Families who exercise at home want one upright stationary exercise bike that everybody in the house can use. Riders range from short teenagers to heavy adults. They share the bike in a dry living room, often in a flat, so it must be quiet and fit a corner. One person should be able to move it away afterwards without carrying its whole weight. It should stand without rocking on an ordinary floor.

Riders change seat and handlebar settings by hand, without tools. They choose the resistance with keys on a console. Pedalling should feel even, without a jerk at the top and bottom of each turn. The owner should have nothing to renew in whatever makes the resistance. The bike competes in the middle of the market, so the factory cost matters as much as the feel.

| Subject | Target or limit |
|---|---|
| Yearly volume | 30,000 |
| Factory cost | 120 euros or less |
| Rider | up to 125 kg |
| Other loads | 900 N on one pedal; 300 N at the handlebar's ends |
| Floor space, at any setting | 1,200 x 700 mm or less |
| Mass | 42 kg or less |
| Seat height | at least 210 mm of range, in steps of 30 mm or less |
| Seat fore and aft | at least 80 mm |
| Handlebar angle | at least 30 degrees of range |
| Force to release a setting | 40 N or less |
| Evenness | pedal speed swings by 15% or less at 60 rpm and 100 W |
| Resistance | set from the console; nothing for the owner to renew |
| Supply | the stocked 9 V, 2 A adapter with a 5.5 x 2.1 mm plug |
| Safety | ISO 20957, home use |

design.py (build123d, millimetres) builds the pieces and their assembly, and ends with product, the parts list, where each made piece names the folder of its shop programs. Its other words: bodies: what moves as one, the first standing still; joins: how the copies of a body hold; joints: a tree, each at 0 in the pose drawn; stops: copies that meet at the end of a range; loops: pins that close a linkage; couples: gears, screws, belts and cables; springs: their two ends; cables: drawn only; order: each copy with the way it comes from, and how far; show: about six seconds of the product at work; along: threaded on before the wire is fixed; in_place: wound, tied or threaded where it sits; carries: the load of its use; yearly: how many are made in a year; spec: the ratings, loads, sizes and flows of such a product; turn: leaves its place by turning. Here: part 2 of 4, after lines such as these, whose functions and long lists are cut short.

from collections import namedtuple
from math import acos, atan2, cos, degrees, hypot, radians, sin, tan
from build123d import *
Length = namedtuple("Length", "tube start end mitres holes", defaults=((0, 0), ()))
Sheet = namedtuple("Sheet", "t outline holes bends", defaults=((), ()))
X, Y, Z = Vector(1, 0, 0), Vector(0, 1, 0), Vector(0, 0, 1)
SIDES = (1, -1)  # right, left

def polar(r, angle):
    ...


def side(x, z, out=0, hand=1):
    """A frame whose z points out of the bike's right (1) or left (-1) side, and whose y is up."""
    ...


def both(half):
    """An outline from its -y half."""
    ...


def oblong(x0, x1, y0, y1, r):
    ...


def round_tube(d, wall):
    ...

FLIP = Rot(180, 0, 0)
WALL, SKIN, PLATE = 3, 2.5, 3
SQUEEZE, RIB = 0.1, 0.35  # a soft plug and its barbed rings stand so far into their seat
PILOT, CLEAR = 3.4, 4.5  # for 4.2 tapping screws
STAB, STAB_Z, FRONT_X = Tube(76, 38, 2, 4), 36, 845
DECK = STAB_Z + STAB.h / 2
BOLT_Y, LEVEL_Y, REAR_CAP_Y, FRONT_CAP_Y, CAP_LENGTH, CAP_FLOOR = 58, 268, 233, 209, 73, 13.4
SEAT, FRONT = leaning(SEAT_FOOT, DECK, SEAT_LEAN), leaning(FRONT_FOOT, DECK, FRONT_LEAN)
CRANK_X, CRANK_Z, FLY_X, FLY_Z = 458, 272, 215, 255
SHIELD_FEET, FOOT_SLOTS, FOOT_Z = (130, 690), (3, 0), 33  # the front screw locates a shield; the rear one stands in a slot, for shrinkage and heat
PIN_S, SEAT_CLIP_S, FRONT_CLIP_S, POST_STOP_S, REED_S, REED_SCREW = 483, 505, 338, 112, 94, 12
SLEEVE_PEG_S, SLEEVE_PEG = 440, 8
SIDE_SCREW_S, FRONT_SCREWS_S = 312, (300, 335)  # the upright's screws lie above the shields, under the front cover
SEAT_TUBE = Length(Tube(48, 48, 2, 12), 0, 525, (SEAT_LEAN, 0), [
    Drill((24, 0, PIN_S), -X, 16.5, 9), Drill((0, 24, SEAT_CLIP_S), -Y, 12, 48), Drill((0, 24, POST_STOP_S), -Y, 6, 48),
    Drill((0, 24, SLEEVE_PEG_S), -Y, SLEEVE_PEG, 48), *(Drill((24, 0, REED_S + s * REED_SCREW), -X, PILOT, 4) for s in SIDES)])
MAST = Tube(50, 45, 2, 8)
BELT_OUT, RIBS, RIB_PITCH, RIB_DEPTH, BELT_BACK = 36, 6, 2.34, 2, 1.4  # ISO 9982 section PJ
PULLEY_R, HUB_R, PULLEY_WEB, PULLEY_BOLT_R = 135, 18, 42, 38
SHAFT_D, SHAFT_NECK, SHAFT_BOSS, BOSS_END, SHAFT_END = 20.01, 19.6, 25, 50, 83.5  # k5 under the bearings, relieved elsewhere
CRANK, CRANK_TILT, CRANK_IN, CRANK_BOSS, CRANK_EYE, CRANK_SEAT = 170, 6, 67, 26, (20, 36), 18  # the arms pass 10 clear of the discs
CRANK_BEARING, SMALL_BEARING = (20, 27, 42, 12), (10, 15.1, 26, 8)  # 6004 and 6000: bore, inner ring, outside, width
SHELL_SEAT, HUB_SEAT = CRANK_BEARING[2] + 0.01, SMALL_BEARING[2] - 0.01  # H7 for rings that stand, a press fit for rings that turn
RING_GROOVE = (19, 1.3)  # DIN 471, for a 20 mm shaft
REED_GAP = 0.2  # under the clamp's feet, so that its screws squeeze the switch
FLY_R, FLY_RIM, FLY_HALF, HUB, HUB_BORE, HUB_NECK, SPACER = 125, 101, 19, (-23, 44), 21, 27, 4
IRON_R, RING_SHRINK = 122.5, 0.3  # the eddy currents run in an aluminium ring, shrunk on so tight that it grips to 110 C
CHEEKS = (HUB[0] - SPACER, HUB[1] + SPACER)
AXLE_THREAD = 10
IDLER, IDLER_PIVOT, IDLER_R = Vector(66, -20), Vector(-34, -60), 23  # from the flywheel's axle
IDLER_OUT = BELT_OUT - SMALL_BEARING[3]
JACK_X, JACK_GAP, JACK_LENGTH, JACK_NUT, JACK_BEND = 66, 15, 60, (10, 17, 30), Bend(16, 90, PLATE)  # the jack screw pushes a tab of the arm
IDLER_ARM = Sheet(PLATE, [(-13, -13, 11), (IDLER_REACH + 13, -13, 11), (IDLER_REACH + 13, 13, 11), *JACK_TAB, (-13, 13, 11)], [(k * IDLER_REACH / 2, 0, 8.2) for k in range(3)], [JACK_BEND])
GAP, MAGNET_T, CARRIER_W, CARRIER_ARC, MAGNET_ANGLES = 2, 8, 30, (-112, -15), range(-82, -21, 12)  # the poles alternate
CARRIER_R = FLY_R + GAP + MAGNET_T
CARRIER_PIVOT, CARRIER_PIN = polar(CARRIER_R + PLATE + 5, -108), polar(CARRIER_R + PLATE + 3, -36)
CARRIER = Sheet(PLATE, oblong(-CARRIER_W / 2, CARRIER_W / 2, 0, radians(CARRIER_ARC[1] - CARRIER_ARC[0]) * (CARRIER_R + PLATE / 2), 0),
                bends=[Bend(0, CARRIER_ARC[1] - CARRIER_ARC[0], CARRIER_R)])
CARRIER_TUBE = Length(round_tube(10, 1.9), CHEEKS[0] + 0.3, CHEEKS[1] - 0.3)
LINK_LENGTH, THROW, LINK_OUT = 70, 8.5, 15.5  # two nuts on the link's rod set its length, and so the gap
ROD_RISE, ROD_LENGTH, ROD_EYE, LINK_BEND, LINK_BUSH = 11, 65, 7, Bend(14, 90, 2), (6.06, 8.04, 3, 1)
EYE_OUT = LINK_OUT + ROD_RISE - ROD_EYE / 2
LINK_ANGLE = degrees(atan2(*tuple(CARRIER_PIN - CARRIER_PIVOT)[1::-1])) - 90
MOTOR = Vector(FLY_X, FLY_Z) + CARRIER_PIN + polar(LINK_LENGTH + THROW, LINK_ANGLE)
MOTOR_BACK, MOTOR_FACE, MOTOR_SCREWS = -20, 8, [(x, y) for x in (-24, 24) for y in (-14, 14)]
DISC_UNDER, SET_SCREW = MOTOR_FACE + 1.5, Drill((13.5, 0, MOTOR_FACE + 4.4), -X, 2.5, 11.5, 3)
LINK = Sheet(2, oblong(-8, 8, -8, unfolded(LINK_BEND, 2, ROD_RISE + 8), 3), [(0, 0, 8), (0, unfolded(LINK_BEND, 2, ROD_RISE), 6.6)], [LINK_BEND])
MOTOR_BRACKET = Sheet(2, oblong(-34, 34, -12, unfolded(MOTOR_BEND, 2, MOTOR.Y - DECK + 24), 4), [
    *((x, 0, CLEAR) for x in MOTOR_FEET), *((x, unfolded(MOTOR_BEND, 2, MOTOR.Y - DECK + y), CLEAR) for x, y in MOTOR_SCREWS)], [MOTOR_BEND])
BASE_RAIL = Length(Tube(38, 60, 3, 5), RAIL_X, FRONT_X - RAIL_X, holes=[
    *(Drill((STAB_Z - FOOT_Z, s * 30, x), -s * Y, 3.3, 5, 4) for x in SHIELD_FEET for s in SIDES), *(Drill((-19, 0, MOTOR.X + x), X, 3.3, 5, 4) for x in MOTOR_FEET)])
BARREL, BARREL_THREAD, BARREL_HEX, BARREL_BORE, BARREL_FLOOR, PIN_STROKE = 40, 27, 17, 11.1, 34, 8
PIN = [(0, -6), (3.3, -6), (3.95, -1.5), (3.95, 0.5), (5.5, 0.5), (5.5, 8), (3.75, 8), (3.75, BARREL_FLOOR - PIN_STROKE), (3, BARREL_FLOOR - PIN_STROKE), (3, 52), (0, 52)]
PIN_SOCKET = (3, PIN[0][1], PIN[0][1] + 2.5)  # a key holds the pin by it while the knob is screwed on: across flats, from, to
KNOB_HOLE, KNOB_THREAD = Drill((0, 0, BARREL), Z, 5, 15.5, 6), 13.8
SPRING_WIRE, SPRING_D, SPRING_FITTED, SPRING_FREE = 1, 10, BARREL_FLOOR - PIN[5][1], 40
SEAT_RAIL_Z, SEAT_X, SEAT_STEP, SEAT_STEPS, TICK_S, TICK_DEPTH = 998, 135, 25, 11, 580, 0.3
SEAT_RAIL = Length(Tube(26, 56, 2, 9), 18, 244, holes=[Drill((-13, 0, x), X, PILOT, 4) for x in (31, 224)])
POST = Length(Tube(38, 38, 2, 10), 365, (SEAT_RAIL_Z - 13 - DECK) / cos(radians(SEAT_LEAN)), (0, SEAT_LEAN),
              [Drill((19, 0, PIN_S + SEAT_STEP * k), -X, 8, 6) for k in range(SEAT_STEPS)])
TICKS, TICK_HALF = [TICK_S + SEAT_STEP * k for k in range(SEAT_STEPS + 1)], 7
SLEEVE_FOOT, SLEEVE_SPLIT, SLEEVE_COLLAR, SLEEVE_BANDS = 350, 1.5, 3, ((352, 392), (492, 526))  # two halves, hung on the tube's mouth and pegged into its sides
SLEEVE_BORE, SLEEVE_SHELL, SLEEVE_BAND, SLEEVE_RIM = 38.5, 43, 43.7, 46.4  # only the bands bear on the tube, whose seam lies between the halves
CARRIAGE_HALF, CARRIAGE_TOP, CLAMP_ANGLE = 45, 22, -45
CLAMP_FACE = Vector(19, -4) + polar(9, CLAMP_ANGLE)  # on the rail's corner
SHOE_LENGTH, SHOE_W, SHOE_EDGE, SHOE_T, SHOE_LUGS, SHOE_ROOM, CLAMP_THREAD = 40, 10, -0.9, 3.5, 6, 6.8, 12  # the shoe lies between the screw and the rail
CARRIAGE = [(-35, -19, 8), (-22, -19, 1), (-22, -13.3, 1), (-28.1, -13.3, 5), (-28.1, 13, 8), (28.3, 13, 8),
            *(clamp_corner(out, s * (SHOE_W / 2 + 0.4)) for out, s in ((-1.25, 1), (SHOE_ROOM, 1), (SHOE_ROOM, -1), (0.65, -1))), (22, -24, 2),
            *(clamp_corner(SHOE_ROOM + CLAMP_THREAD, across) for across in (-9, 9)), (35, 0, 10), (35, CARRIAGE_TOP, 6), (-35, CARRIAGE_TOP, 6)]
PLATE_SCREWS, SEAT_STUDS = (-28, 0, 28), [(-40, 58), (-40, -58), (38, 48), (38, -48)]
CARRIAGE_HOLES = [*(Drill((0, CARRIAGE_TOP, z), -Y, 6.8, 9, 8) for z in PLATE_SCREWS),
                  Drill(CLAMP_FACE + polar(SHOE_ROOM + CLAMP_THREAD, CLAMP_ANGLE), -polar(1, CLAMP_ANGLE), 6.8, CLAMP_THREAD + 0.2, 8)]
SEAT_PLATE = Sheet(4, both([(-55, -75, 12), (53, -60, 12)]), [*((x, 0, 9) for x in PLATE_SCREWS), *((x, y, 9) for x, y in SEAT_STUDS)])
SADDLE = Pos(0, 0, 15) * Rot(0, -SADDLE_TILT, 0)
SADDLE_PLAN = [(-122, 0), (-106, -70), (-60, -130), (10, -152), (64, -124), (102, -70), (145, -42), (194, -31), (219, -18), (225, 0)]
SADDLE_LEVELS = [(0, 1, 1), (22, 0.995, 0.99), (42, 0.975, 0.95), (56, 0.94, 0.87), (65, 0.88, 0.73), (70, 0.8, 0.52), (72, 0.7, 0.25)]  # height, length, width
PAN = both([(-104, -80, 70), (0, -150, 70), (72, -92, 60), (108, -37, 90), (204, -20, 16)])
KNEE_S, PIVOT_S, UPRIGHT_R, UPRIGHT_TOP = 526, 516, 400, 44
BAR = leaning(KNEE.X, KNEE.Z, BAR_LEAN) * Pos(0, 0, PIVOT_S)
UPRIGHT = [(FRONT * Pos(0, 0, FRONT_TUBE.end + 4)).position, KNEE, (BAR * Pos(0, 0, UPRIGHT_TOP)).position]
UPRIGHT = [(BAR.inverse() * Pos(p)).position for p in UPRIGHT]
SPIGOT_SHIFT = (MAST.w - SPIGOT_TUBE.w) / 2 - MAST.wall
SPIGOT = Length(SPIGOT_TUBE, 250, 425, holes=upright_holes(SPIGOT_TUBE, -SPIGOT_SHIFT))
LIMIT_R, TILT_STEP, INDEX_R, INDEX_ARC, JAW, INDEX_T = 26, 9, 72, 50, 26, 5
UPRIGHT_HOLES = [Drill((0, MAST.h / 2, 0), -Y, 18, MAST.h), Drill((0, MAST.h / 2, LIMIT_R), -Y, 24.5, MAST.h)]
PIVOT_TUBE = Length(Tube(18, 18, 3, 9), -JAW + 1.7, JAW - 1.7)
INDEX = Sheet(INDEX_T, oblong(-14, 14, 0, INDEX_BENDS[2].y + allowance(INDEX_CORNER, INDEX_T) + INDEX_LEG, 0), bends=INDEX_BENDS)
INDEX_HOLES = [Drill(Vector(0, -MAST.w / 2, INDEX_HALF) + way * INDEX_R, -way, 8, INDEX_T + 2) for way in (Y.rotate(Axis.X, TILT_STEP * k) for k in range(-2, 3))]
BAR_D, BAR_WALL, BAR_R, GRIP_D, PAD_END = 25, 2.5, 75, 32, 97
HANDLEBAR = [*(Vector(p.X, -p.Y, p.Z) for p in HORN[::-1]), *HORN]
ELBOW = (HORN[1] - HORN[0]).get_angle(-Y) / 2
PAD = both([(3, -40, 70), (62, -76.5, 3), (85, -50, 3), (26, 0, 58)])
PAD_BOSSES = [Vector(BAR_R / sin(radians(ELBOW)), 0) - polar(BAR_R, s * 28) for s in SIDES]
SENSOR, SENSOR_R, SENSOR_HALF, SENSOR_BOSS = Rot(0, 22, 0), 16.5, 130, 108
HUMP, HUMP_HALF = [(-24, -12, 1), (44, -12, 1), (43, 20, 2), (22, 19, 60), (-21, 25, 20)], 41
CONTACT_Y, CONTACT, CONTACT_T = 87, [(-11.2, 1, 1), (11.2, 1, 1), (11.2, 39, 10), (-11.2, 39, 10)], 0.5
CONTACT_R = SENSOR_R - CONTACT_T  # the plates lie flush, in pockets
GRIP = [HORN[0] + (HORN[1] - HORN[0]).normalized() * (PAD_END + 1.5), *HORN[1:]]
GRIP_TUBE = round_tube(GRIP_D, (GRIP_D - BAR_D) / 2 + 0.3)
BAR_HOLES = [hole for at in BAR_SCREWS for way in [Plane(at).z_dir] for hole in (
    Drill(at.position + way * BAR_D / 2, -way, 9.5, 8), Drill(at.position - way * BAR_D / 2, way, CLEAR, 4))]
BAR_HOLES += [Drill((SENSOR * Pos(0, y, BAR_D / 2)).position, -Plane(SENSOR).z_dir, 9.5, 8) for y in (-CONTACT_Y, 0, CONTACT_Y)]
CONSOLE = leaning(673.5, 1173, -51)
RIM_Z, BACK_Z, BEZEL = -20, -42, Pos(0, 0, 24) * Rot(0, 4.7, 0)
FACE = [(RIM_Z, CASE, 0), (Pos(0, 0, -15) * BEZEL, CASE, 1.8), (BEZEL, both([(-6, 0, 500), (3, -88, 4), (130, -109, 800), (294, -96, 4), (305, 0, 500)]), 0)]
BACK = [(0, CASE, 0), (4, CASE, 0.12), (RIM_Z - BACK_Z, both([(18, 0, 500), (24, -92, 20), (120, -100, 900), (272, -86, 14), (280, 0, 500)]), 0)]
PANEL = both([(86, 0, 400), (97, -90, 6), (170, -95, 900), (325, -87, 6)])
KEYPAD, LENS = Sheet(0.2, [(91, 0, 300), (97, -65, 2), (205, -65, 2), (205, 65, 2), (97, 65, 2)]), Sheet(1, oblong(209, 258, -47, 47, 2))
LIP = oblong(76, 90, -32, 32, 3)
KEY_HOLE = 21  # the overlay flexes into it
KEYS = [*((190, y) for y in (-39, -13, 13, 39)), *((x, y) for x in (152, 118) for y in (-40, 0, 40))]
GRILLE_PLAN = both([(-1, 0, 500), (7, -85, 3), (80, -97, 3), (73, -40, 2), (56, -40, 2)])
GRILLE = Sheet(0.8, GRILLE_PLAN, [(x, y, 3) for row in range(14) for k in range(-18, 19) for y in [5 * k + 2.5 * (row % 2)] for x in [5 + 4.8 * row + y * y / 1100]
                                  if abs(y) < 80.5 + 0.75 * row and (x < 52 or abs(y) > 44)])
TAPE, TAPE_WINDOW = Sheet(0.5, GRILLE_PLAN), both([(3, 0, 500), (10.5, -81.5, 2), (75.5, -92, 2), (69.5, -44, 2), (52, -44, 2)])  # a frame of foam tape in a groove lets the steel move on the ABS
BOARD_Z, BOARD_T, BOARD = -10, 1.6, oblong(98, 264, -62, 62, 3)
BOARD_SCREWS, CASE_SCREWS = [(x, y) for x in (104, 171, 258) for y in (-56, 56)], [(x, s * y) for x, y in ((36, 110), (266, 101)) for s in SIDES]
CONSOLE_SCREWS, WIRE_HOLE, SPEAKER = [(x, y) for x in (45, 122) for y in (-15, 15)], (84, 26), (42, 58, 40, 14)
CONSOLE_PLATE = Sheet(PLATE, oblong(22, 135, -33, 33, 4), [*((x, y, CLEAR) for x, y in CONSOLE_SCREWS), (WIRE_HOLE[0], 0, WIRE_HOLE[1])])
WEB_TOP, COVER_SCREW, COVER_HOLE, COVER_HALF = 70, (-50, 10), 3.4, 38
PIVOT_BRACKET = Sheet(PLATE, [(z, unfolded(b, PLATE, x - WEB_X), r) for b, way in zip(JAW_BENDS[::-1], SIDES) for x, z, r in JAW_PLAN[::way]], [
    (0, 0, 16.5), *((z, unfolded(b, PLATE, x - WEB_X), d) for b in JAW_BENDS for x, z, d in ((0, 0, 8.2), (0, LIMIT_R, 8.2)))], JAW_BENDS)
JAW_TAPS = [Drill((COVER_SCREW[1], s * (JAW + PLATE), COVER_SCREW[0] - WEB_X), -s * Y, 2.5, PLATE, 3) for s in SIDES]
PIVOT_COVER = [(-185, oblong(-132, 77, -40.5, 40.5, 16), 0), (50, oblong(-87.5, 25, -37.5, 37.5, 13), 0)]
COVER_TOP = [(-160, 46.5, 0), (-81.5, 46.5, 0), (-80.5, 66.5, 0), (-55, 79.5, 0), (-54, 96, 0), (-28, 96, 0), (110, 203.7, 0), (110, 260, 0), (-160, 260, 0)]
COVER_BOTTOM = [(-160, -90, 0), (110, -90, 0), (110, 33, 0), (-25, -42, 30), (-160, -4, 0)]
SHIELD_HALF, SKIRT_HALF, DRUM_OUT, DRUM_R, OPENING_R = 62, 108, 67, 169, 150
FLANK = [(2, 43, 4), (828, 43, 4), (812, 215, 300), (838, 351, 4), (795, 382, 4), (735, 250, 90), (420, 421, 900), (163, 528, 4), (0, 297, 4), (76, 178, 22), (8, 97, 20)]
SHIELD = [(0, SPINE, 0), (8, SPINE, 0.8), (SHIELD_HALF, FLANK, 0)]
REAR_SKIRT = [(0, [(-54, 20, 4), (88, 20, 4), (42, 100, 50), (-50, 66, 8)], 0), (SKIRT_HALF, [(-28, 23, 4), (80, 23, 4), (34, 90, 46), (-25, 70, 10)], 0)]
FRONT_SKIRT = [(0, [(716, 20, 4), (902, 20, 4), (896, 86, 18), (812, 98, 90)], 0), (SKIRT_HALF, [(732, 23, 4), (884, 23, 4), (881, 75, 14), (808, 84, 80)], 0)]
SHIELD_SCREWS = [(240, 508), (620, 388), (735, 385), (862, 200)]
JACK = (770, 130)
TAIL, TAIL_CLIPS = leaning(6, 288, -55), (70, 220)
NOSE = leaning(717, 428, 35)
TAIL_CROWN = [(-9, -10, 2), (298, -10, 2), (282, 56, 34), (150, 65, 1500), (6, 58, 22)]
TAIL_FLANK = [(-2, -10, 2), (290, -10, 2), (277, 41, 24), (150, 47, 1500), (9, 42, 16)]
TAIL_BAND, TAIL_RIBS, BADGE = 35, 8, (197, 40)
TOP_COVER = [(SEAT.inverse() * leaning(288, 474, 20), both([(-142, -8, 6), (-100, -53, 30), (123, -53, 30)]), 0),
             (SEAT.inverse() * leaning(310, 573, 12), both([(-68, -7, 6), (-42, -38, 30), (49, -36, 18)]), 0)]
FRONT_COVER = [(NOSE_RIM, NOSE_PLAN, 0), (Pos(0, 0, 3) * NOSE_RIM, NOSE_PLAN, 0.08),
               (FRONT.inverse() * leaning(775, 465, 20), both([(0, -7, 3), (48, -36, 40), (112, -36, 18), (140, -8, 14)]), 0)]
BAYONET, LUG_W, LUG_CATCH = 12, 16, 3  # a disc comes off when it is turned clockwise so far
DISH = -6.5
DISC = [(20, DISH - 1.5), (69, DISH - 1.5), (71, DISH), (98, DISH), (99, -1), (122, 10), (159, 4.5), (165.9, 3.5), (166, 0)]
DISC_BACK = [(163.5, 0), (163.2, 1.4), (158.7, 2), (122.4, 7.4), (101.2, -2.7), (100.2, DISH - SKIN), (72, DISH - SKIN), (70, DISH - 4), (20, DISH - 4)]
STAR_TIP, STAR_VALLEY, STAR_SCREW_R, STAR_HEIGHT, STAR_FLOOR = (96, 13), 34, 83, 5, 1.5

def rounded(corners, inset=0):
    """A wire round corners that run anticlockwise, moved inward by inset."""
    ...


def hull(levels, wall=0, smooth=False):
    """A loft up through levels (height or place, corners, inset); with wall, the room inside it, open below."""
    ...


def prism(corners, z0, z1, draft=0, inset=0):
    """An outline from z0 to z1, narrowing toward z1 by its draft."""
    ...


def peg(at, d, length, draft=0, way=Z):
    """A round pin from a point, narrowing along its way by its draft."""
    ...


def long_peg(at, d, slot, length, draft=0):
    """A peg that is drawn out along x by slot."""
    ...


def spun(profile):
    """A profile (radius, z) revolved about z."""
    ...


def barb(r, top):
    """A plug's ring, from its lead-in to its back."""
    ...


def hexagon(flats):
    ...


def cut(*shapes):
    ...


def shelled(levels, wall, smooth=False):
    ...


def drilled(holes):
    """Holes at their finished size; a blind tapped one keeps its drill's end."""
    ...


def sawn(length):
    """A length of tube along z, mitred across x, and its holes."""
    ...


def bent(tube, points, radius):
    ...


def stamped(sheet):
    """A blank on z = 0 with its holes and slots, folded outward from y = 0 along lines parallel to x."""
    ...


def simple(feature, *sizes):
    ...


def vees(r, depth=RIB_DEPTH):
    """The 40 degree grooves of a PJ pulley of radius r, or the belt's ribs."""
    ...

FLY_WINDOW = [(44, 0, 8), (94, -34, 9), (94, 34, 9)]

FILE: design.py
def flywheel_casting(stock=0):
    r, w, (z0, z1) = IRON_R + stock, FLY_HALF, HUB
    with BuildPart() as piece:
        with BuildSketch(Plane.XZ):
            add(Face(rounded([(0, z0 - stock, 0), (24, z0 - stock, 2), (25, -4, 4), (FLY_RIM, -4, 4), (FLY_RIM + 1, -w, 2), (r, -w, 0), (r + 0.4 * bool(stock), 0, 0), (r, w, 0),
                              (FLY_RIM + 1, w, 2), (FLY_RIM, 4, 4), (25, 4, 4), (24, HUB_NECK - 4, 3), (20.6, HUB_NECK - 4, 1), (20, z1 + stock, 0), (0, z1 + stock, 0)] if stock else
                             [(0, z0, 0), (24, z0, 0), (25, -4, 4), (FLY_RIM, -4, 4), (FLY_RIM + 1, -w, 2), (r, -w, 0), (r, w, 0),
                              (FLY_RIM + 1, w, 2), (FLY_RIM, 4, 4), (25, 4, 4), (24, HUB_NECK - 4, 3), (HUB_R, HUB_NECK - 4, 0), (HUB_R, z1, 0), (0, z1, 0)])))
        revolve(axis=Axis.Z)
        with PolarLocations(0, 6):
            cut(prism(FLY_WINDOW, 0, 9, -3), prism(FLY_WINDOW, 0, -9, -3))
    return piece.part


def make_flywheel():
    with BuildPart() as piece:
        add(flywheel_casting())
        cut(spun([*vees(HUB_R)[::-1], (HUB_R + 1, vees(HUB_R)[0][1]), (HUB_R + 1, vees(HUB_R)[-1][1])]))
        with Locations(Pos(0, 0, HUB[1]), Pos(0, 0, HUB[0]) * FLIP):  # 6000 seats
            CounterBoreHole(HUB_BORE / 2, HUB_SEAT / 2, SMALL_BEARING[3], 40)
    return piece.part


def make_brake_ring():
    with BuildPart() as piece:
        Cylinder(FLY_R, 2 * FLY_HALF)
        Hole(IRON_R - RING_SHRINK / 2)
    return piece.part


AXLE = [(0, CHEEKS[0] - AXLE_THREAD), (4, CHEEKS[0] - AXLE_THREAD), (4, CHEEKS[0] + 0.5), (5, CHEEKS[0] + 0.5), (5, CHEEKS[1] - 0.5), (4, CHEEKS[1] - 0.5),
        (4, CHEEKS[1] + AXLE_THREAD), (0, CHEEKS[1] + AXLE_THREAD)]
IDLER_STUD = [(0, -3), (5, -3), (5, -1.15), (4.5, -1.15), (4.5, 0), (5.005, 0), (5.005, 16), (7, 16), (7, 17), (4, 17), (4, 28.5), (0, 28.5)]
CLIP_OUT = LINK_OUT + LINK_BUSH[2] + 0.2
CARRIER_STUD = [(0, -CARRIER_W / 2), (3, -CARRIER_W / 2), (3, CLIP_OUT), (2.5, CLIP_OUT), (2.5, CLIP_OUT + 0.75), (3, CLIP_OUT + 0.75), (3, CLIP_OUT + 2.8), (0, CLIP_OUT + 2.8)]


def make_axle(): return simple(add, spun(AXLE))
def make_idler_stud(): return simple(add, spun(IDLER_STUD))
def make_idler_arm(): return simple(stamped, IDLER_ARM)


def make_idler_roller():
    """A crowned rim, a web and a hub round the two bearings."""
    r, hub, w = IDLER_R, SMALL_BEARING[2] / 2 - 0.04, SMALL_BEARING[3]
    half = [(hub, w), (hub + 2.6, w), (hub + 2.8, 1.5), (r - 2.8, 1.5), (r - 2.6, w), (r - 0.1, w)]
    return simple(add, spun([*((x, w + z) for x, z in half), (r, w), *((x, w - z) for x, z in half[::-1])]))


def make_belt():
    """From the flywheel's axle: round the pulley and the hub, with the idler on its back."""
    wheels = [(Vector(CRANK_X - FLY_X, CRANK_Z - FLY_Z), PULLEY_R), (Vector(0, 0), HUB_R), (IDLER, -IDLER_R - BELT_BACK)]
    normals = [degrees(atan2((q - p).Y, (q - p).X) - acos((r - s) / (q - p).length)) for (p, r), (q, s) in zip(wheels, wheels[1:] + wheels[:1])]
    ribs = vees(0, RIB_DEPTH - 0.3)
    section = Face(Wire.make_polygon([(r, 0, z) for r, z in (*ribs, (BELT_BACK, ribs[-1][1]), (BELT_BACK, ribs[0][1]))]))
    with BuildPart() as piece:
        for k, (p, r) in enumerate(wheels):
            (q, s), way = wheels[(k + 1) % 3], 1 if r > 0 else -1
            start, end = (Pos(p) * Rot(0, 0, normals[j]) * Pos(r, 0) * section for j in (k - 1, k))
            add(Solid.revolve(start, way * (normals[k] - normals[k - 1]) % 360, Axis(p, Z * way)))
            add(Solid.extrude(end, q - p + polar(s - r, normals[k])))
    return piece.part


# Brake and speed sensor
def make_carrier(): return simple(stamped, CARRIER)
def make_carrier_tube(): return simple(sawn, CARRIER_TUBE)
def make_carrier_pin(): return simple(add, spun(CARRIER_STUD))
def make_link(): return simple(stamped, LINK)
def make_motor_bracket(): return simple(stamped, MOTOR_BRACKET)


def make_motor_disc():
    with BuildPart() as piece:
        add(peg((0, 0, DISC_UNDER), 27, LINK_OUT - 0.2 - DISC_UNDER, 1))
        add([peg((-THROW, 0, LINK_OUT - 1), 8.6, EYE_OUT - LINK_OUT + 0.8, 1), peg((-THROW, 0, EYE_OUT - 0.2), 5.95, ROD_EYE + 0.4, 0.6)])
        cut(peg((0, 0, DISC_UNDER), 6.05, 9, -0.6) - prism(oblong(2.03, 5, -5, 5, 0), DISC_UNDER, 20, 0.6), peg((-THROW, 0, EYE_OUT + ROD_EYE + 1), 2.55, 10, 0.6, -Z))
        cut(peg((-THROW, 0, DISC_UNDER), 4.4, 10, 2))
        drilled([SET_SCREW])
    return piece.part


def make_reed_clamp():
    with BuildPart() as piece:
        add(prism(oblong(-REED_SCREW - 6, REED_SCREW + 6, -8, 8, 3), 0, SKIN))
        add(side(0, 0) * prism([(-5.7, 1, 0), (5.7, 1, 0), (5.3, 8.3, 5), (-5.3, 8.3, 5)], -8, 8) & prism(oblong(-9, 9, -8, 8, 0), 0, 10, 1))
        cut(side(0, 0) * prism([(-3.15, -1, 0), (3.15, -1, 0), (3.02, 5.98 - REED_GAP, 2.9), (-3.02, 5.98 - REED_GAP, 2.9)], -9, 9), *(peg((s * REED_SCREW, 0, 0), CLEAR, 5) for s in SIDES))
    return piece.part


# Pull pins
def make_pull_pin(): return simple(add, spun(PIN) - prism(hexagon(PIN_SOCKET[0]), *PIN_SOCKET[1:]))
def make_pin_spring(): return simple(sawn, Length(round_tube(SPRING_D, SPRING_WIRE), 0, SPRING_FITTED))


def make_pin_barrel():
    with BuildPart() as piece:
        add(peg((0, 0, 0), 16, BARREL_THREAD))  # M16 x 1.5
        add(prism(hexagon(BARREL_HEX), BARREL_THREAD, BARREL))
        cut(peg((0, 0, 0), BARREL_BORE, BARREL_FLOOR), peg((0, 0, 0), 6.2, BARREL))
    return piece.part


LOBES = [(*tuple(Vector(x, y).rotate(Axis.Z, 120 * k))[:2], r) for k in range(3) for x, y, r in ((37, -12, 11), (37, 12, 11), (8.2, 14.2, 8))]
PIN_KNOB = [(42, LOBES, 0), (47, LOBES, 0.15), (51.5, LOBES, 0.45), (55.5, LOBES, 1.2), (59, LOBES, 3.2), (61, LOBES, 7)]


def pin_knob_moulding():
    with BuildPart() as piece:
        shelled(PIN_KNOB, SKIN, True)
        add(peg((0, 0, 59), 25.4, 29, 1, -Z))
        add(spun([(0, 58.5), (12.4, 58.5), (12, 61.2), (7, 62.4), (0, 62.8)]))
        cut(prism(hexagon(BARREL_HEX + 0.9), 30, 58.6, 0.55))  # turns the barrel
        add(peg((0, 0, 59), 11.6, 59 - BARREL, 1, -Z))
        cut(peg(KNOB_HOLE.at, 4.9, 20, 0.6))
    return piece.part


def make_pin_knob():
    with BuildPart() as piece:
        add(pin_knob_moulding())
        cut(peg(KNOB_HOLE.at, KNOB_HOLE.d, KNOB_HOLE.depth), peg(KNOB_HOLE.at, KNOB_HOLE.tap, KNOB_THREAD))
    return piece.part


# Seat
def make_seat_rail(): return simple(sawn, SEAT_RAIL)
def make_seat_plate(): return simple(stamped, SEAT_PLATE)


def sleeve_section(across):
    h, r = across / 2, POST.tube.r + (across - POST.tube.w) / 2
    return [(-h - 0.06, -1, 0), (h + 0.06, -1, 0), (h - 0.16, h, r), (0.16 - h, h, r)]


def sleeve_band(across, start, end):
    return side(0, 0) * prism(sleeve_section(across), 1 - start, -1 - end) & prism(oblong(-30, 30, start, end, 0), SLEEVE_SPLIT, 30, 0.55)

def make_sleeve():
    """One half: y runs up the seat tube, z out to the side."""
    mouth, top = SEAT_TUBE.end, SEAT_TUBE.end + SLEEVE_COLLAR
    with BuildPart() as piece:
        add([sleeve_band(SLEEVE_SHELL, SLEEVE_FOOT, mouth + 1), sleeve_band(SLEEVE_RIM, mouth, top), *(sleeve_band(SLEEVE_BAND, *ends) for ends in SLEEVE_BANDS)])
        add(peg((0, SLEEVE_PEG_S, SLEEVE_SHELL / 2 - 1), SLEEVE_PEG - 0.2, 3.1, 1))
        cut(side(0, 0) * hull([(-s, sleeve_section(SLEEVE_BORE + flare), 0) for s, flare in ((top + 1, 3), (top - 2, 0), (SLEEVE_FOOT - 1, 0))]), peg((-30, PIN_S, 0), 17, 60, way=X))
    return piece.part


def make_seat_post():
    with BuildPart() as piece:
        sawn(POST)
        with BuildSketch(Plane.XZ.offset(POST.tube.h / 2)):  # the height scale
            with Locations([(0, s) for s in TICKS]):
                SlotCenterToCenter(2 * TICK_HALF, 1.5)
        extrude(amount=-TICK_DEPTH, mode=Mode.SUBTRACT)
    return piece.part


RAIL_PLAN = oblong(-SEAT_RAIL.tube.w / 2, SEAT_RAIL.tube.w / 2, -SEAT_RAIL.tube.h / 2, SEAT_RAIL.tube.h / 2, SEAT_RAIL.tube.r)
RAIL_CAP = [(0, RAIL_PLAN, 0), (3, RAIL_PLAN, 0.5), (6.5, RAIL_PLAN, 3), (8, RAIL_PLAN, 7)]


def make_rail_cap():
    wall = SEAT_RAIL.tube.wall
    with BuildPart() as piece:
        add(hull(RAIL_CAP, smooth=True))
        add(prism(RAIL_PLAN, 0, -9, 0.55, wall - 1.5 * SQUEEZE))
        add([prism(RAIL_PLAN, z, z - 1.5, 18, wall - RIB) for z in (-3, -6)])
        cut(hull([(-9, RAIL_PLAN, wall + 1.6), (3, RAIL_PLAN, wall + 1.9), (5.5, RAIL_PLAN, 8)]))
    return piece.part


def make_carriage():
    with BuildPart() as piece:
        add(prism(CARRIAGE, -CARRIAGE_HALF, CARRIAGE_HALF))
        drilled(CARRIAGE_HOLES)
    return piece.part


def make_clamp_shoe():
    """z runs out along the clamp screw, whose tip stands between the two lugs."""
    with BuildPart() as piece:
        add(prism(oblong(-SHOE_LENGTH / 2, SHOE_LENGTH / 2, -SHOE_W / 2, SHOE_W / 2, 1.5), SHOE_EDGE, SHOE_T, 1))
        add([peg((s * 7.3, 0, SHOE_T), 6, SHOE_LUGS - SHOE_T, 2) for s in SIDES])
        cut(peg((-SHOE_LENGTH, 0, -SEAT_RAIL.tube.r), 2 * SEAT_RAIL.tube.r + 0.1, 2 * SHOE_LENGTH, way=X))  # over the rail's plating
    return piece.part


CLAMP_LENGTH, KNOB_HEAD = 45, 11.2
T_PLAN = both([(-42, -10, 8), (0, -17, 80), (42, -10, 8)])
T_KNOB = [(0, T_PLAN, 0), (5, T_PLAN, 0.15), (9.5, T_PLAN, 0.4), (13.5, T_PLAN, 1), (17, T_PLAN, 2.6), (19, T_PLAN, 6)]


def make_seat_knob():
    with BuildPart() as piece:
        shelled(T_KNOB, SKIN, True)
        add([peg((0, 0, 17), 20, 8.5, 1, -Z), peg((0, 0, 9), 13.6, 13, 1, -Z)])
        cut(Pos(0, 0, KNOB_HEAD) * make_screw("ISO4017", 8, CLAMP_LENGTH))  # moulded over the screw's head
    return piece.part


PAN_LEVELS = [(SADDLE, PAN, 0), (Pos(0, 0, 10) * SADDLE, PAN, 0.4)]
STUD_FLOOR = 4


def stud_pocket(x, y):
    return Pos(x, y) * (prism(hexagon(13.7), 34, STUD_FLOOR, 0.55) + peg((0, 0, 0), 8.4, 5))


def make_seat_pan():
    with BuildPart() as piece:
        shelled(PAN_LEVELS, WALL + 0.5)
        ribs = [prism(oblong(-96, 188, y - 1.7, y + 1.7, 0), 55, 0, 0.55) for y in (-11, 11)] + [prism(oblong(x - 1.7, x + 1.7, -w, w, 0), 55, 0, 0.55) for x, w in ((-40, 112), (38, 106))]
        bosses = [peg((x, y, 34), 21, 34, 0.55, -Z) for x, y in SEAT_STUDS]
        room = side(0, 0) * prism([(-110, 2, 0), (-55, 0, 0), (53, 0, 0), (210, 44, 0), (210, 53, 0), (-110, 8, 0)], -140, 140)
        add([shape & room for shape in ribs + bosses])
        cut(*(stud_pocket(x, y) for x, y in SEAT_STUDS))
    return piece.part


def make_cushion():
    plan = [*SADDLE_PLAN, *((x, -y) for x, y in SADDLE_PLAN[-2:0:-1])]
    drop = lambda tail, nose, w: [(tail, -w, 0.9 * w), (nose, -3.5, 3), (nose, 3.5, 3), (tail, w, 0.9 * w)]
    with BuildPart() as piece:
        add(Solid.make_loft([Wire(Edge.make_spline([(30 + (x - 30) * long, y * wide, z) for x, y in plan], periodic=True, parameters=list(range(len(plan) + 1))))
                             for z, long, wide in SADDLE_LEVELS]))
        cut(SADDLE.inverse() * hull(PAN_LEVELS), hull([(52, drop(-72, 56, 13), 0), (76, drop(-110, 66, 50), 0)]))
    return piece.part


# Upright and handlebar
def make_spigot(): return simple(sawn, SPIGOT)
def make_pivot_tube(): return simple(sawn, PIVOT_TUBE)
def make_console_plate(): return simple(stamped, CONSOLE_PLATE)
def grip_path(hand): return [Vector(p.X, -hand * p.Y, p.Z) for p in GRIP]
def make_grip(hand): return simple(bent, GRIP_TUBE, grip_path(hand), BAR_R)


def make_upright():
    with BuildPart() as piece:
        bent(MAST, UPRIGHT, UPRIGHT_R)
        drilled(UPRIGHT_HOLES)
    return piece.part


def make_pivot_bracket():
    with BuildPart() as piece:
        stamped(PIVOT_BRACKET)
        drilled(JAW_TAPS)
    return piece.part


def make_index_plate():
    with BuildPart() as piece:
        stamped(INDEX)
        drilled(INDEX_HOLES)
    return piece.part


def make_handlebar():
    with BuildPart() as piece:
        bent(round_tube(BAR_D, BAR_WALL), HANDLEBAR, BAR_R)
        drilled(BAR_HOLES)
    return piece.part


def make_bar_cap():
    bore = BAR_D / 2 - BAR_WALL
    with BuildPart() as piece:
        with BuildSketch(Plane.XZ):
            add(Face(rounded([(bore - 1.8, -11, 0), (bore - 0.2, -11, 0), *((r, z, 0) for top in (-7, -3) for r, z in barb(bore, top)), (bore + SQUEEZE, 0, 0),
                              (bore + 0.6, 0, 0), (bore + 0.8, 3.6, 0.5), (15.3, 1.6, 0.5), (15.5, 0, 0), (18, 0, 0), (17.9, 3, 1), (9, 7.2, 28), (0, 7.2, 0), (0, 5, 0), (bore - 2.1, 4.2, 1)])))
        revolve(axis=Axis.Z)
    return piece.part


PAD_LEVELS = [(-17, PAD, 0), (-8, PAD, 0.25), (1, PAD, 0.6), (9, PAD, 1.3), (15.5, PAD, 3.2), (19.5, PAD, 8)]
CHANNEL = [(-13.2, -20, 0), (13.2, -20, 0), (12.6, 12.7, 12), (-12.6, 12.7, 12)]


def pad_mouths():
    return [Plane(polar(PAD_END - 14, s * ELBOW), polar(1, s * ELBOW + 90), polar(1, s * ELBOW)) * prism(CHANNEL, 0, 25) for s in SIDES]


def bar_boss(at, top):
    """A boss that reaches down into the handlebar, for a screw from below."""
    add(peg(at + Z * top, 8.6, top + BAR_D / 2 - BAR_WALL - 0.95, 0.6, -Z))
    cut(peg(at - Z * 11, PILOT + 0.1, top + 10, 0.55))


def make_pad():
    with BuildPart() as piece:
        shelled(PAD_LEVELS, WALL, True)
        cut(*pad_mouths())
        for at in PAD_BOSSES:
            bar_boss(at, 17.5)
    return piece.part


def sensor_body(wall=0):
    hump = side(0, 0) * prism(HUMP, -50, 50, inset=wall) & prism(oblong(-40, 60, -HUMP_HALF, HUMP_HALF, 0), -wall / 3, 40, 1, wall)
    if wall:
        return hump + peg((0, -150, 0), 2 * SENSOR_R - 3.1 * wall, 300, way=Y)
    return hump + (peg((0, -150, 0), 2 * SENSOR_R, 300, way=Y) & prism(oblong(-30, 30, -SENSOR_HALF, SENSOR_HALF, 0), 0, 20, 1))


CONTACTS = [Pos(0, s * CONTACT_Y) * Rot(0, 0, turn) for s in SIDES for turn in (0, 180)]


def make_sensor_housing():
    with BuildPart() as piece:
        add(sensor_body())
        cut(sensor_body(SKIN))
        for s in SIDES:
            add(peg((0, s * CONTACT_Y, 14), 9.1, 5, 1, -Z))  # lines the wires' hole in the bar
            cut(peg((0, s * CONTACT_Y, 8), 6.2, 10, 1))
            bar_boss(Y * s * SENSOR_BOSS, 14.5)
        cut(*(at * (prism(CONTACT, 0, 20, inset=-0.4) - peg((0, -5, 0), 2 * CONTACT_R, 50, way=Y)) for at in CONTACTS))
    return piece.part


def make_contact():
    with BuildPart() as piece:
        seat = peg((0, 0, 0), 2 * CONTACT_R, 50, way=Y).rotate(Axis.Y, 180) & prism(CONTACT, 0, 20)
        thicken(seat.faces().sort_by(Axis.Z)[-1], CONTACT_T)
    return piece.part


def cover_cutters():
    return [FLIP * side(0, 0) * prism(plan, -60, 60) for plan in (COVER_TOP, COVER_BOTTOM)]


def make_pivot_cover():
    """z runs down the upright."""
    with BuildPart() as piece:
        add(hull(PIVOT_COVER))
        add([peg((0, s * (COVER_HALF - 1), 0), 48, 2.2, way=Y * s) for s in SIDES] + [peg((-91, 0, 0), 36, 10, way=-X)])
        cut(hull(PIVOT_COVER, SKIN))
        for s in SIDES:  # ribs that bear on the bracket, each side of the screw
            for k in SIDES:
                add(Pos(COVER_SCREW[0] + 5 * k, s * (JAW + PLATE + 3.85)) * prism(oblong(-1, 1, -4, 4, 0), 45, -COVER_SCREW[1] - 6, 0.55, -0.1))
        cut(*cover_cutters(), peg((-85, 0, 0), 28, 30, way=-X), peg((COVER_SCREW[0], -50, -COVER_SCREW[1]), COVER_HOLE, 100, way=Y))
    return piece.part


# Console
def make_keypad(): return simple(stamped, KEYPAD)
def make_lens(): return simple(stamped, LENS)
def make_grille(): return simple(stamped, GRILLE)
def make_grille_tape(): return simple(add, prism(TAPE.outline, 0, TAPE.t) - prism(TAPE_WINDOW, 0, TAPE.t))
def make_board(): return simple(stamped, Sheet(BOARD_T, BOARD, [(x, y, 3.2) for x, y in BOARD_SCREWS]))


def face_body(wall=0):
    return (hull(FACE, wall) - FLIP * hull([(-30, PANEL, -12), (0, PANEL, 0)], -wall)).solid()


def face_openings():
    return [prism(LENS.outline, 1, -3, inset=4), *(peg((x, y, 1), KEY_HOLE, 4, way=-Z) for x, y in KEYS),
            *(prism(oblong(x - 2, x + 2, s * 20 - 15 + s * 22, s * 20 + 15 + s * 22, 1.9), 27, 15, 1) for x in (22, 31, 40, 49) for s in SIDES)]


def grille_seat():
    """The grille's recess, and the groove for its tape."""
    floor = -GRILLE.t - TAPE.t
    return BEZEL * (prism(GRILLE_PLAN, 1, floor, 6, -0.4) - prism(TAPE_WINDOW, floor, -GRILLE.t, 6, 0.3))


def make_console_face():
    with BuildPart() as piece:
        add(face_body())
        add(prism(LIP, -1, 15, 3))  # the ledge's lip
        cut(face_body(SKIN), prism(LIP, -3, 12.5, 3, SKIN))
        add(BEZEL * prism(oblong(60, 69, -29, 29, 1), -1, 0.8))
        cut(grille_seat(), *(prism(s.outline, 1, -s.t, inset=-0.15) for s in (KEYPAD, LENS)), *face_openings())
        for x, y in BOARD_SCREWS:
            add(peg((x, y, -2), 6.2, -2 - BOARD_Z, 1, -Z))
            cut(peg((x, y, BOARD_Z), 2.3, -1.6 - BOARD_Z))
        for x, y in CASE_SCREWS:
            add(peg((x, y, RIM_Z), 8.4, 50, -0.6) & hull(FACE, SKIN / 2))
            cut(peg((x, y, RIM_Z), PILOT, 50) & hull(FACE, SKIN - 0.3))
    return piece.part


def well(x, y, floor, slot=0):
    """The room for a screw's head and shank, from outside."""
    return long_peg((x, y, floor), 9, slot, 70, -0.6) + long_peg((x, y, floor - 6), CLEAR, slot, 7)


def make_console_back():
    with BuildPart() as piece:
        shelled(BACK, SKIN)
        depth = RIM_Z - BACK_Z
        add([peg((x, y, 0), 13.6, depth, -0.6) & hull(BACK, SKIN / 2) for x, y in CASE_SCREWS])
        add([peg((x, y, depth - 1), 9, 11, 1, -Z) for x, y in CONSOLE_SCREWS])
        add(spun([(SPEAKER[2] / 2 - 3, depth - 1), (SPEAKER[2] / 2 - 0.6, depth - 1), (SPEAKER[2] / 2 - 0.8, 4), (SPEAKER[2] / 2 - 2.8, 4)]).moved(Pos(SPEAKER[0] + 6, SPEAKER[1])))
        cut(*back_openings())
    return piece.part


def back_openings():
    return [*(well(x, y, SKIN) for x, y in CASE_SCREWS), *(peg((x, y, 30), PILOT, 22, way=-Z) for x, y in CONSOLE_SCREWS), peg((WIRE_HOLE[0], 0, 30), WIRE_HOLE[1] - 6, 12, way=-Z)]


# Shields and covers
def shield_body(wall=0):
    drum = peg((CRANK_X, CRANK_Z, -0.4 * wall), 2 * (DRUM_R + 3 - wall), DRUM_OUT - 0.6 * wall, 2.5)
    return hull(SHIELD, wall).fuse(drum, hull(REAR_SKIRT, wall), hull(FRONT_SKIRT, wall))


def disc_opening(hand):
    """A bayonet: for each of the disc's lugs a notch to enter by, a detent and a stop."""
    z0, z1, edge = DRUM_OUT - 6, DRUM_OUT + 1, LUG_W / 2 + 0.4
    notch = Rot(0, 0, -hand * BAYONET) * prism(oblong(-edge - 1, edge + 1, OPENING_R - 5, OPENING_R + LUG_CATCH + 0.6, 1), z0, z1)
    stop = Pos(-hand * (edge + 3), 0) * prism(oblong(-3, 3, OPENING_R - 4, OPENING_R + 5, 1), z0, z1)
    detent = peg((hand * (edge + 1), OPENING_R + 2.2, z0), 6, z1 - z0)
    turns = [Rot(0, 0, 90 * k) for k in range(4)]
    return Pos(CRANK_X, CRANK_Z) * peg((0, 0, z0), 2 * OPENING_R, z1 - z0).cut(*(at * s for at in turns for s in (stop, detent))).fuse(*(at * notch for at in turns))

def shield_openings(hand):
    """What the frame, the stabilizers and the covers take out of a shield."""
    flat = side(0, 0).inverse()
    upright = lambda place, *plan: flat * place * side(0, 0) * prism(oblong(*plan, 0), -5, 120, 0.55, -0.8)
    half = STAB.w / 2 + 1.2
    return [upright(TAIL, -40, 330, 0, 90), upright(NOSE, -30, 260, 0, 60),
            flat * SEAT * side(0, 0) * prism(oblong(-32, 32, 420, 560, 0), -5, 30, 1),
            prism(oblong(-30, 900, -20, DECK, 0), -5, BASE_RAIL.tube.h / 2 + 0.3, 1),
            prism([(-90, -20, 0), (92, -20, 0), (92, 45, 0), (half, 45, 0), (half, DECK + 0.4, 0), (-90, DECK + 0.4, 0)], -5, 120, 0.55, -1.2),
            prism([(712, -20, 0), (930, -20, 0), (930, DECK + 0.4, 0), (FRONT_X - half, DECK + 0.4, 0), (FRONT_X - half, 42, 0), (712, 42, 0)], -5, 120, 0.55, -1.2),
            *(prism(skirt[1][1], SKIRT_HALF - 5, SKIRT_HALF + 2, 1, 8) for skirt in (REAR_SKIRT, FRONT_SKIRT)),
            disc_opening(hand)]


def shield_wells(hand):
    """The floors of the screw wells, and their slots."""
    return [(x, FOOT_Z, BASE_RAIL.tube.h / 2 + WALL, slot) for x, slot in zip(SHIELD_FEET, FOOT_SLOTS)] + [(x, y, WALL, 0) for x, y in SHIELD_SCREWS] * (hand < 0)


def make_shield(hand):
    with BuildPart() as piece:
        add(shield_body())
        cut(shield_body(WALL))
        cut(*shield_openings(hand))
        skin, rail = hull(SHIELD, WALL / 2), BASE_RAIL.tube.h / 2
        add([long_peg((x, FOOT_Z, rail), 14, slot, 32, -0.6) & skin for x, slot in zip(SHIELD_FEET, FOOT_SLOTS)])
        add([peg((x, y, 0), 8.6 if hand > 0 else 14, 60, -0.6) & skin for x, y in SHIELD_SCREWS])
        if hand > 0:
            cut(*(peg((x, y, 0), PILOT, 60) & hull(SHIELD, WALL - 0.4) for x, y in SHIELD_SCREWS))
        cut(*(well(*at) for at in shield_wells(hand)))
        for x in TAIL_CLIPS:  # pockets for the rear cover's barbs
            cut(side(0, 0).inverse() * TAIL * prism(oblong(x - 11, x + 11, -SHIELD_HALF + 1.5, -50, 0), -14, -8))
        if hand < 0:
            cut(peg((*JACK, SHIELD_HALF - 4), 8.2, 6))
            mirror(about=Plane.YZ, mode=Mode.REPLACE)
    return piece.part


def tail_body(wall=0):
    levels = [(-SHIELD_HALF, TAIL_FLANK), (-TAIL_BAND, TAIL_CROWN), (TAIL_BAND, TAIL_CROWN), (SHIELD_HALF, TAIL_FLANK)]
    body = side(0, 0) * hull([(y, plan, wall) for y, plan in levels])
    return (body & prism(oblong(-30, 330, -SHIELD_HALF + 0.05, SHIELD_HALF - 0.05, 0), -wall / 3, 80, 1, wall)).solid()


def hook(width, reach, catch, barb, back=0):
    """A hook: its outer face lies on y = 0, it hangs from z = reach, and its barb catches at z = -catch. A barb whose back slopes lets go when it is pulled."""
    tip = -catch - back - 4
    profile = [(-1.8 - (reach - tip) * tan(radians(0.7)), reach), (-1.8, tip), (-0.2, tip), (barb, tip + 3.2), (barb, tip + 4), (0, -catch), (0, 0), (barb, 0), (barb, reach)]
    return (Plane.YZ * prism([(y, z, 0) for y, z in profile], -width, width) & prism(oblong(-width / 2, width / 2, -5, 5, 0), reach, tip - 1, 1)).solid()


TAIL_HOOKS = [Pos(x, s * (SHIELD_HALF - WALL - 0.1)) * Rot(0, 0, 90 - 90 * s) for x in TAIL_CLIPS for s in SIDES]
DISC_HOOKS = [Rot(0, 0, 90 * k) * Pos(0, OPENING_R - 0.3) for k in range(4)]


def make_rear_cover():
    with BuildPart() as piece:
        add(tail_body())
        pitch = 2 * TAIL_BAND / TAIL_RIBS
        for k in range(TAIL_RIBS):
            y = (k + 0.5) * pitch - TAIL_BAND
            add(side(0, 0) * prism(TAIL_CROWN, y - 2.6, y + 2.6, inset=-1.2) & prism(oblong(-30, 330, -40, 40, 0), 0, 80))
        add(Pos(BADGE[0], 0, 61.5) * Rot(0, 3.6, 0) * spun([(0, -12), (BADGE[1] + 1.5, -12), (BADGE[1], 3), (BADGE[1] - 4, 3), (BADGE[1] - 5, 1.8), (0, 1.8)]))
        cut(tail_body(SKIN))
        for at in TAIL_HOOKS:
            add(at * hook(20, 60, 8, 1.3, 1.3) & (tail_body(SKIN / 2) + prism(oblong(0, 300, -70, 70, 0), -20, 0)))
    return piece.part


def tube_hole(tube, z):
    return prism(oblong(-tube.w / 2, tube.w / 2, -tube.h / 2, tube.h / 2, tube.r), z + 4.2, z + 90, -0.55, -0.06)


def clip_on(cover, tube, z, top):
    """The cover's hole for a tube, and two fingers whose barbs catch in the tube's 12 mm cross hole at z. The barbs' backs slope at 45 degrees, so that a pull frees them."""
    y = tube.h / 2 + 0.05
    finger = Plane.YZ * prism([(y + 0.3, top, 0), (y, z + 5.2, 0), (y + 0.1, z, 0), (y + 3, z, 0), (y + 4.3, top, 0)], -15, 15) & prism(oblong(-11, 11, 0, 40, 0), top, z, 0.8)
    catch = Plane.YZ * prism([(y + 1, z + 6.25, 0), (y - 0.8, z + 4.45, 0), (y - 0.8, z + 3.6, 0), (y + 0.2, z + 0.5, 0), (y + 1, z + 0.5, 0)], -2.95, 2.95)
    add([Rot(0, 0, turn) * finger & hull(cover, SKIN / 2) for turn in (0, 180)])
    cut(tube_hole(tube, z))
    add([Rot(0, 0, turn) * catch for turn in (0, 180)])


def shields_for_top_cover(gap=0.3):
    body = hull([(z, plan, inset - gap) for z, plan, inset in SHIELD[:2]] + [(SHIELD_HALF + gap, FLANK, -gap)])
    return [SEAT.inverse() * side(0, 0) * half for half in (body, body.mirror(Plane.XY))]


def make_top_cover():
    with BuildPart() as piece:
        shelled(TOP_COVER, SKIN)
        clip_on(TOP_COVER, SEAT_TUBE.tube, SEAT_CLIP_S, 560)
        cut(peg((30, 0, PIN_S), 29, 50, way=X))
        cut(*shields_for_top_cover())
    return piece.part


def make_front_cover():
    with BuildPart() as piece:
        shelled(FRONT_COVER, SKIN)
        clip_on(FRONT_COVER, MAST, FRONT_CLIP_S, 410)
    return piece.part


def make_disc():
    with BuildPart() as piece:
        add(spun(DISC + DISC_BACK))
        add([at * hook(LUG_W, 4.5, WALL + 0.1, LUG_CATCH) for at in DISC_HOOKS])
        with PolarLocations(STAR_SCREW_R, 5, 90):
            add(peg((0, 0, DISH - 1), 8.6, 7.5, 1, -Z))
            Hole(PILOT / 2)
    return piece.part


STAR = [(*tuple(p.rotate(Axis.Z, 90 + 72 * k))[:2], r) for k in range(5) for p, r in ((Vector(STAR_TIP[0], -STAR_TIP[1]), 4), (Vector(*STAR_TIP), 4), (polar(STAR_VALLEY, 36), 4))]
STAR_LEVELS = [(0, STAR, 0), (1.5, STAR, 0.05), (STAR_HEIGHT, STAR, 2)]


def make_star():
    with BuildPart() as piece:
        shelled(STAR_LEVELS, 2)
        with PolarLocations(STAR_SCREW_R, 5, 90):
            add(peg((0, 0, 0), 13, STAR_HEIGHT - 1, -2))
            cut(well(0, 0, STAR_FLOOR))
        Hole(SHAFT_BOSS / 2 + 2)
    return piece.part


# Bought parts
HEADS = {"ISO7380": {6: (10.5, 3.3), 8: (14, 4.4), 10: (17.5, 5.5)}, "TAPPING": {2.9: (5.5, 2.4), 4.2: (8, 3.5)}, "ISO7045": {3: (5.6, 2.4), 4: (8, 3.1)}}
HEXAGONS = {6: (10, 4), 8: (13, 5.3)}


def make_screw(standard, d, length):
    with BuildPart() as piece:
        add(peg((0, 0, 0), d, length, way=-Z))
        if standard == "ISO4017":
            add(prism(hexagon(HEXAGONS[d][0]), 0, HEXAGONS[d][1]))
        else:
            across, high = HEADS[standard][d]
            add(spun([(0, 0), (across / 2, 0), (across / 2, high / 5), (0.4 * across, 0.65 * high), (across / 5, high), (0, high)]))
            cut(prism(hexagon(0.6 * d), high / 3, high))
    return piece.part


def make_nut(d, flats, high): return simple(add, prism(hexagon(flats), 0, high) - peg((0, 0, 0), d, high))
def make_ring(bore, outside, high): return simple(add, spun([(bore / 2, 0), (outside / 2, 0), (outside / 2, high), (bore / 2, high)]))
def make_inner_ring(bearing): return make_ring(bearing[0], bearing[1], bearing[3])
def make_outer_ring(bearing): return make_ring(bearing[1] + 0.6, bearing[2], bearing[3])
def make_clip(groove, outside, high): return simple(add, peg((0, 0, 0), outside, high) - peg((0, 0, 0), groove, high) - prism(oblong(-0.42 * groove, 0.42 * groove, 0, outside, 0), 0, high))
def make_spring_pin(length): return simple(add, make_ring(2.4, 4.02, length) - prism(oblong(-0.3, 0.3, 0, 3, 0), 0, length))
def make_bush(bore, outside, length, flange): return simple(add, spun([(bore / 2, flange - length), (outside / 2, flange - length), (outside / 2, 0), (outside / 2 + 2, 0), (outside / 2 + 2, flange), (bore / 2, flange)]))
def make_jack_screw(): return simple(add, peg((0, 0, 0), JACK_NUT[0], JACK_LENGTH, way=-Z) - prism(hexagon(5), -6, 0))
def make_circlip(): return simple(add, peg((0, -0.4, 0), 23.4, 1.2) + prism(oblong(-4.5, 4.5, 8, 13.5, 1), 0, 1.2) - peg((0, 0, 0), RING_GROOVE[0], 1.2) - prism(oblong(-0.8, 0.8, 0, 15, 0), 0, 1.2))
def make_eye_bolt(): return simple(add, (peg((0, 0, -ROD_EYE / 2), 14, ROD_EYE) + peg((0, 0, 0), 6, ROD_LENGTH, way=-Y)) - peg((0, 0, -ROD_EYE), 6.02, 2 * ROD_EYE))
def make_grommet(r, grip): return simple(add, spun([(0.72 * r, -grip - 1.5), (r - 0.2, -grip - 1.5), (r + 0.7, -grip), (r, -grip), (r, 0), (r + 1.5, 0), (r + 1.5, 1), (0.72 * r, 1)]))
def make_level_foot(): return simple(add, spun([(0, 0), (18, 0), (18, 7), (12, CAP_FLOOR + 0.3), (4, CAP_FLOOR + 0.3), (4, 4), (0, 4)]))
def make_front_foot(): return simple(add, spun([(5, 0), (13, 0), (14, CAP_FLOOR + 0.2), (2.3, CAP_FLOOR + 0.2), (2.3, 6), (5, 6)]))
def make_barrel_bolt(): return simple(add, spun([(0, 3), (4, 3), (7, 1), (7, 0), (4, 0), (4, -58), (3, -58), (3, -42), (0, -42)]))
def make_jack(): return simple(add, spun([(2.8, -8), (2.8, 2), (5, 2), (5, 0), (4, 0), (4, -8), (3.25, -8), (3.25, -13), (0, -13), (0, -8)]))
def make_display(): return simple(add, prism(LENS.outline, BOARD_Z, -SKIN - 0.3))
def make_speaker(): return simple(add, spun([(0, -SPEAKER[3]), (10, -SPEAKER[3]), (10, -7), (16, 0), (SPEAKER[2] / 2, 0), (SPEAKER[2] / 2, 2), (17, 2), (0, -3)]))


def make_brake_magnet():
    with BuildPart() as piece:
        with BuildSketch(Plane.XZ.rotated((0, 0, -5.5))):
            with Locations((CARRIER_R - MAGNET_T / 2, 0)):
                Rectangle(MAGNET_T, CARRIER_W)
        revolve(axis=Axis.Z, revolution_arc=11)
    return piece.part


def make_motor():
    with BuildPart() as piece:
        add(prism(oblong(-32, 32, -22, 22, 4), MOTOR_BACK, MOTOR_FACE))
        add(peg((14, 22, -6), 24, 28, way=Y))
        cut(peg((0, 0, MOTOR_FACE - 10), 6.1, 10), *(peg((x, y, MOTOR_BACK), 4, 10) for x, y in MOTOR_SCREWS))
    return piece.part


def make_motor_shaft(): return simple(add, peg((0, 0, MOTOR_FACE - 10), 6, LINK_OUT + 9.6 - MOTOR_FACE) - prism(oblong(2, 4, -4, 4, 0), MOTOR_FACE + 1, 20))


# Places
ALONG = Rot(0, 90, 0)  # z forward, x down
CRANKSET, FLY = side(CRANK_X, CRANK_Z) * Rot(0, 0, -CRANK_TILT), side(FLY_X, FLY_Z)
ARMS = [CRANKSET * turn * Pos(0, 0, CRANK_IN) for turn in (Location(), FLIP)]
SPINDLES = [arm * Pos(0, CRANK, CRANK_EYE[1]) for arm in ARMS]
PEDALS = [Pos(at.position) * Rot(0, 0, 90 + 90 * s) for at, s in zip(SPINDLES, SIDES)]
STAB_ENDS = [Pos(0, 0, STAB_Z), Pos(FRONT_X, 0, STAB_Z) * Rot(0, 0, 180)]
IDLER_AT, MOTOR_AT = FLY * Pos(IDLER + Z * IDLER_OUT), side(MOTOR.X, MOTOR.Y)
DISC_AT, LINK_AT = MOTOR_AT * Rot(0, 0, LINK_ANGLE), FLY * Pos(CARRIER_PIN + Z * LINK_OUT) * Rot(0, 0, LINK_ANGLE - 90)
ARM_AT = FLY * Plane(IDLER_PIVOT + Z * CHEEKS[1], IDLER - IDLER_PIVOT, -Z).location
JACK_AT = ARM_AT * Plane((JACK_X, JACK_BEND.y + 2 * PLATE, JACK_NUT[1] / 2), X, Y).location
SPIGOT_AT = FRONT * Pos(SPIGOT_SHIFT, 0)
PINS = [SEAT * Pos(POST.tube.w / 2, 0, PIN_S) * ALONG, BAR * Pos(-INDEX_R, 0, 0) * Rot(0, -90, 0)]
KNOB_TURN = (Rot(0, 0, 0), Rot(0, 0, 180))
SLIDER = Pos(SEAT_X, 0, SEAT_RAIL_Z) * Plane((0, 0, 0), -Y, -X).location
SHOE = SLIDER * Plane(CLAMP_FACE, Z, polar(1, CLAMP_ANGLE)).location
CLAMP = SHOE * Pos(0, 0, SHOE_T)
SEAT_TOP = Pos(SEAT_X, 0, SEAT_RAIL_Z + CARRIAGE_TOP + SEAT_PLATE.t)
REED = SEAT * Pos(SEAT_TUBE.tube.w / 2, 0, REED_S) * ALONG
BACK_AT = CONSOLE * Pos(0, 0, RIM_Z) * FLIP
LEVELS = [Pos(0, -s * LEVEL_Y, 0) for s in SIDES]
LEVEL_Z = DECK + 5
RAIL_SEATS = [side(x, FOOT_Z, BASE_RAIL.tube.h / 2 + WALL, s) for s in SIDES for x in SHIELD_FEET]


def upright_fixings(tube, depth=0, x=0):
    """On the tube's right, left and front faces, or so deep under them."""
    return [*(side(x, SIDE_SCREW_S, tube.h / 2 - depth, s) for s in SIDES), *(Pos(tube.w / 2 - depth, 0, s) * ALONG for s in FRONT_SCREWS_S)]


if __name__ == "__main__":
    button, hex_bolt, tapping = (lambda d, length, kind=kind: make_screw(kind, d, length) for kind in ("ISO7380", "ISO4017", "TAPPING"))
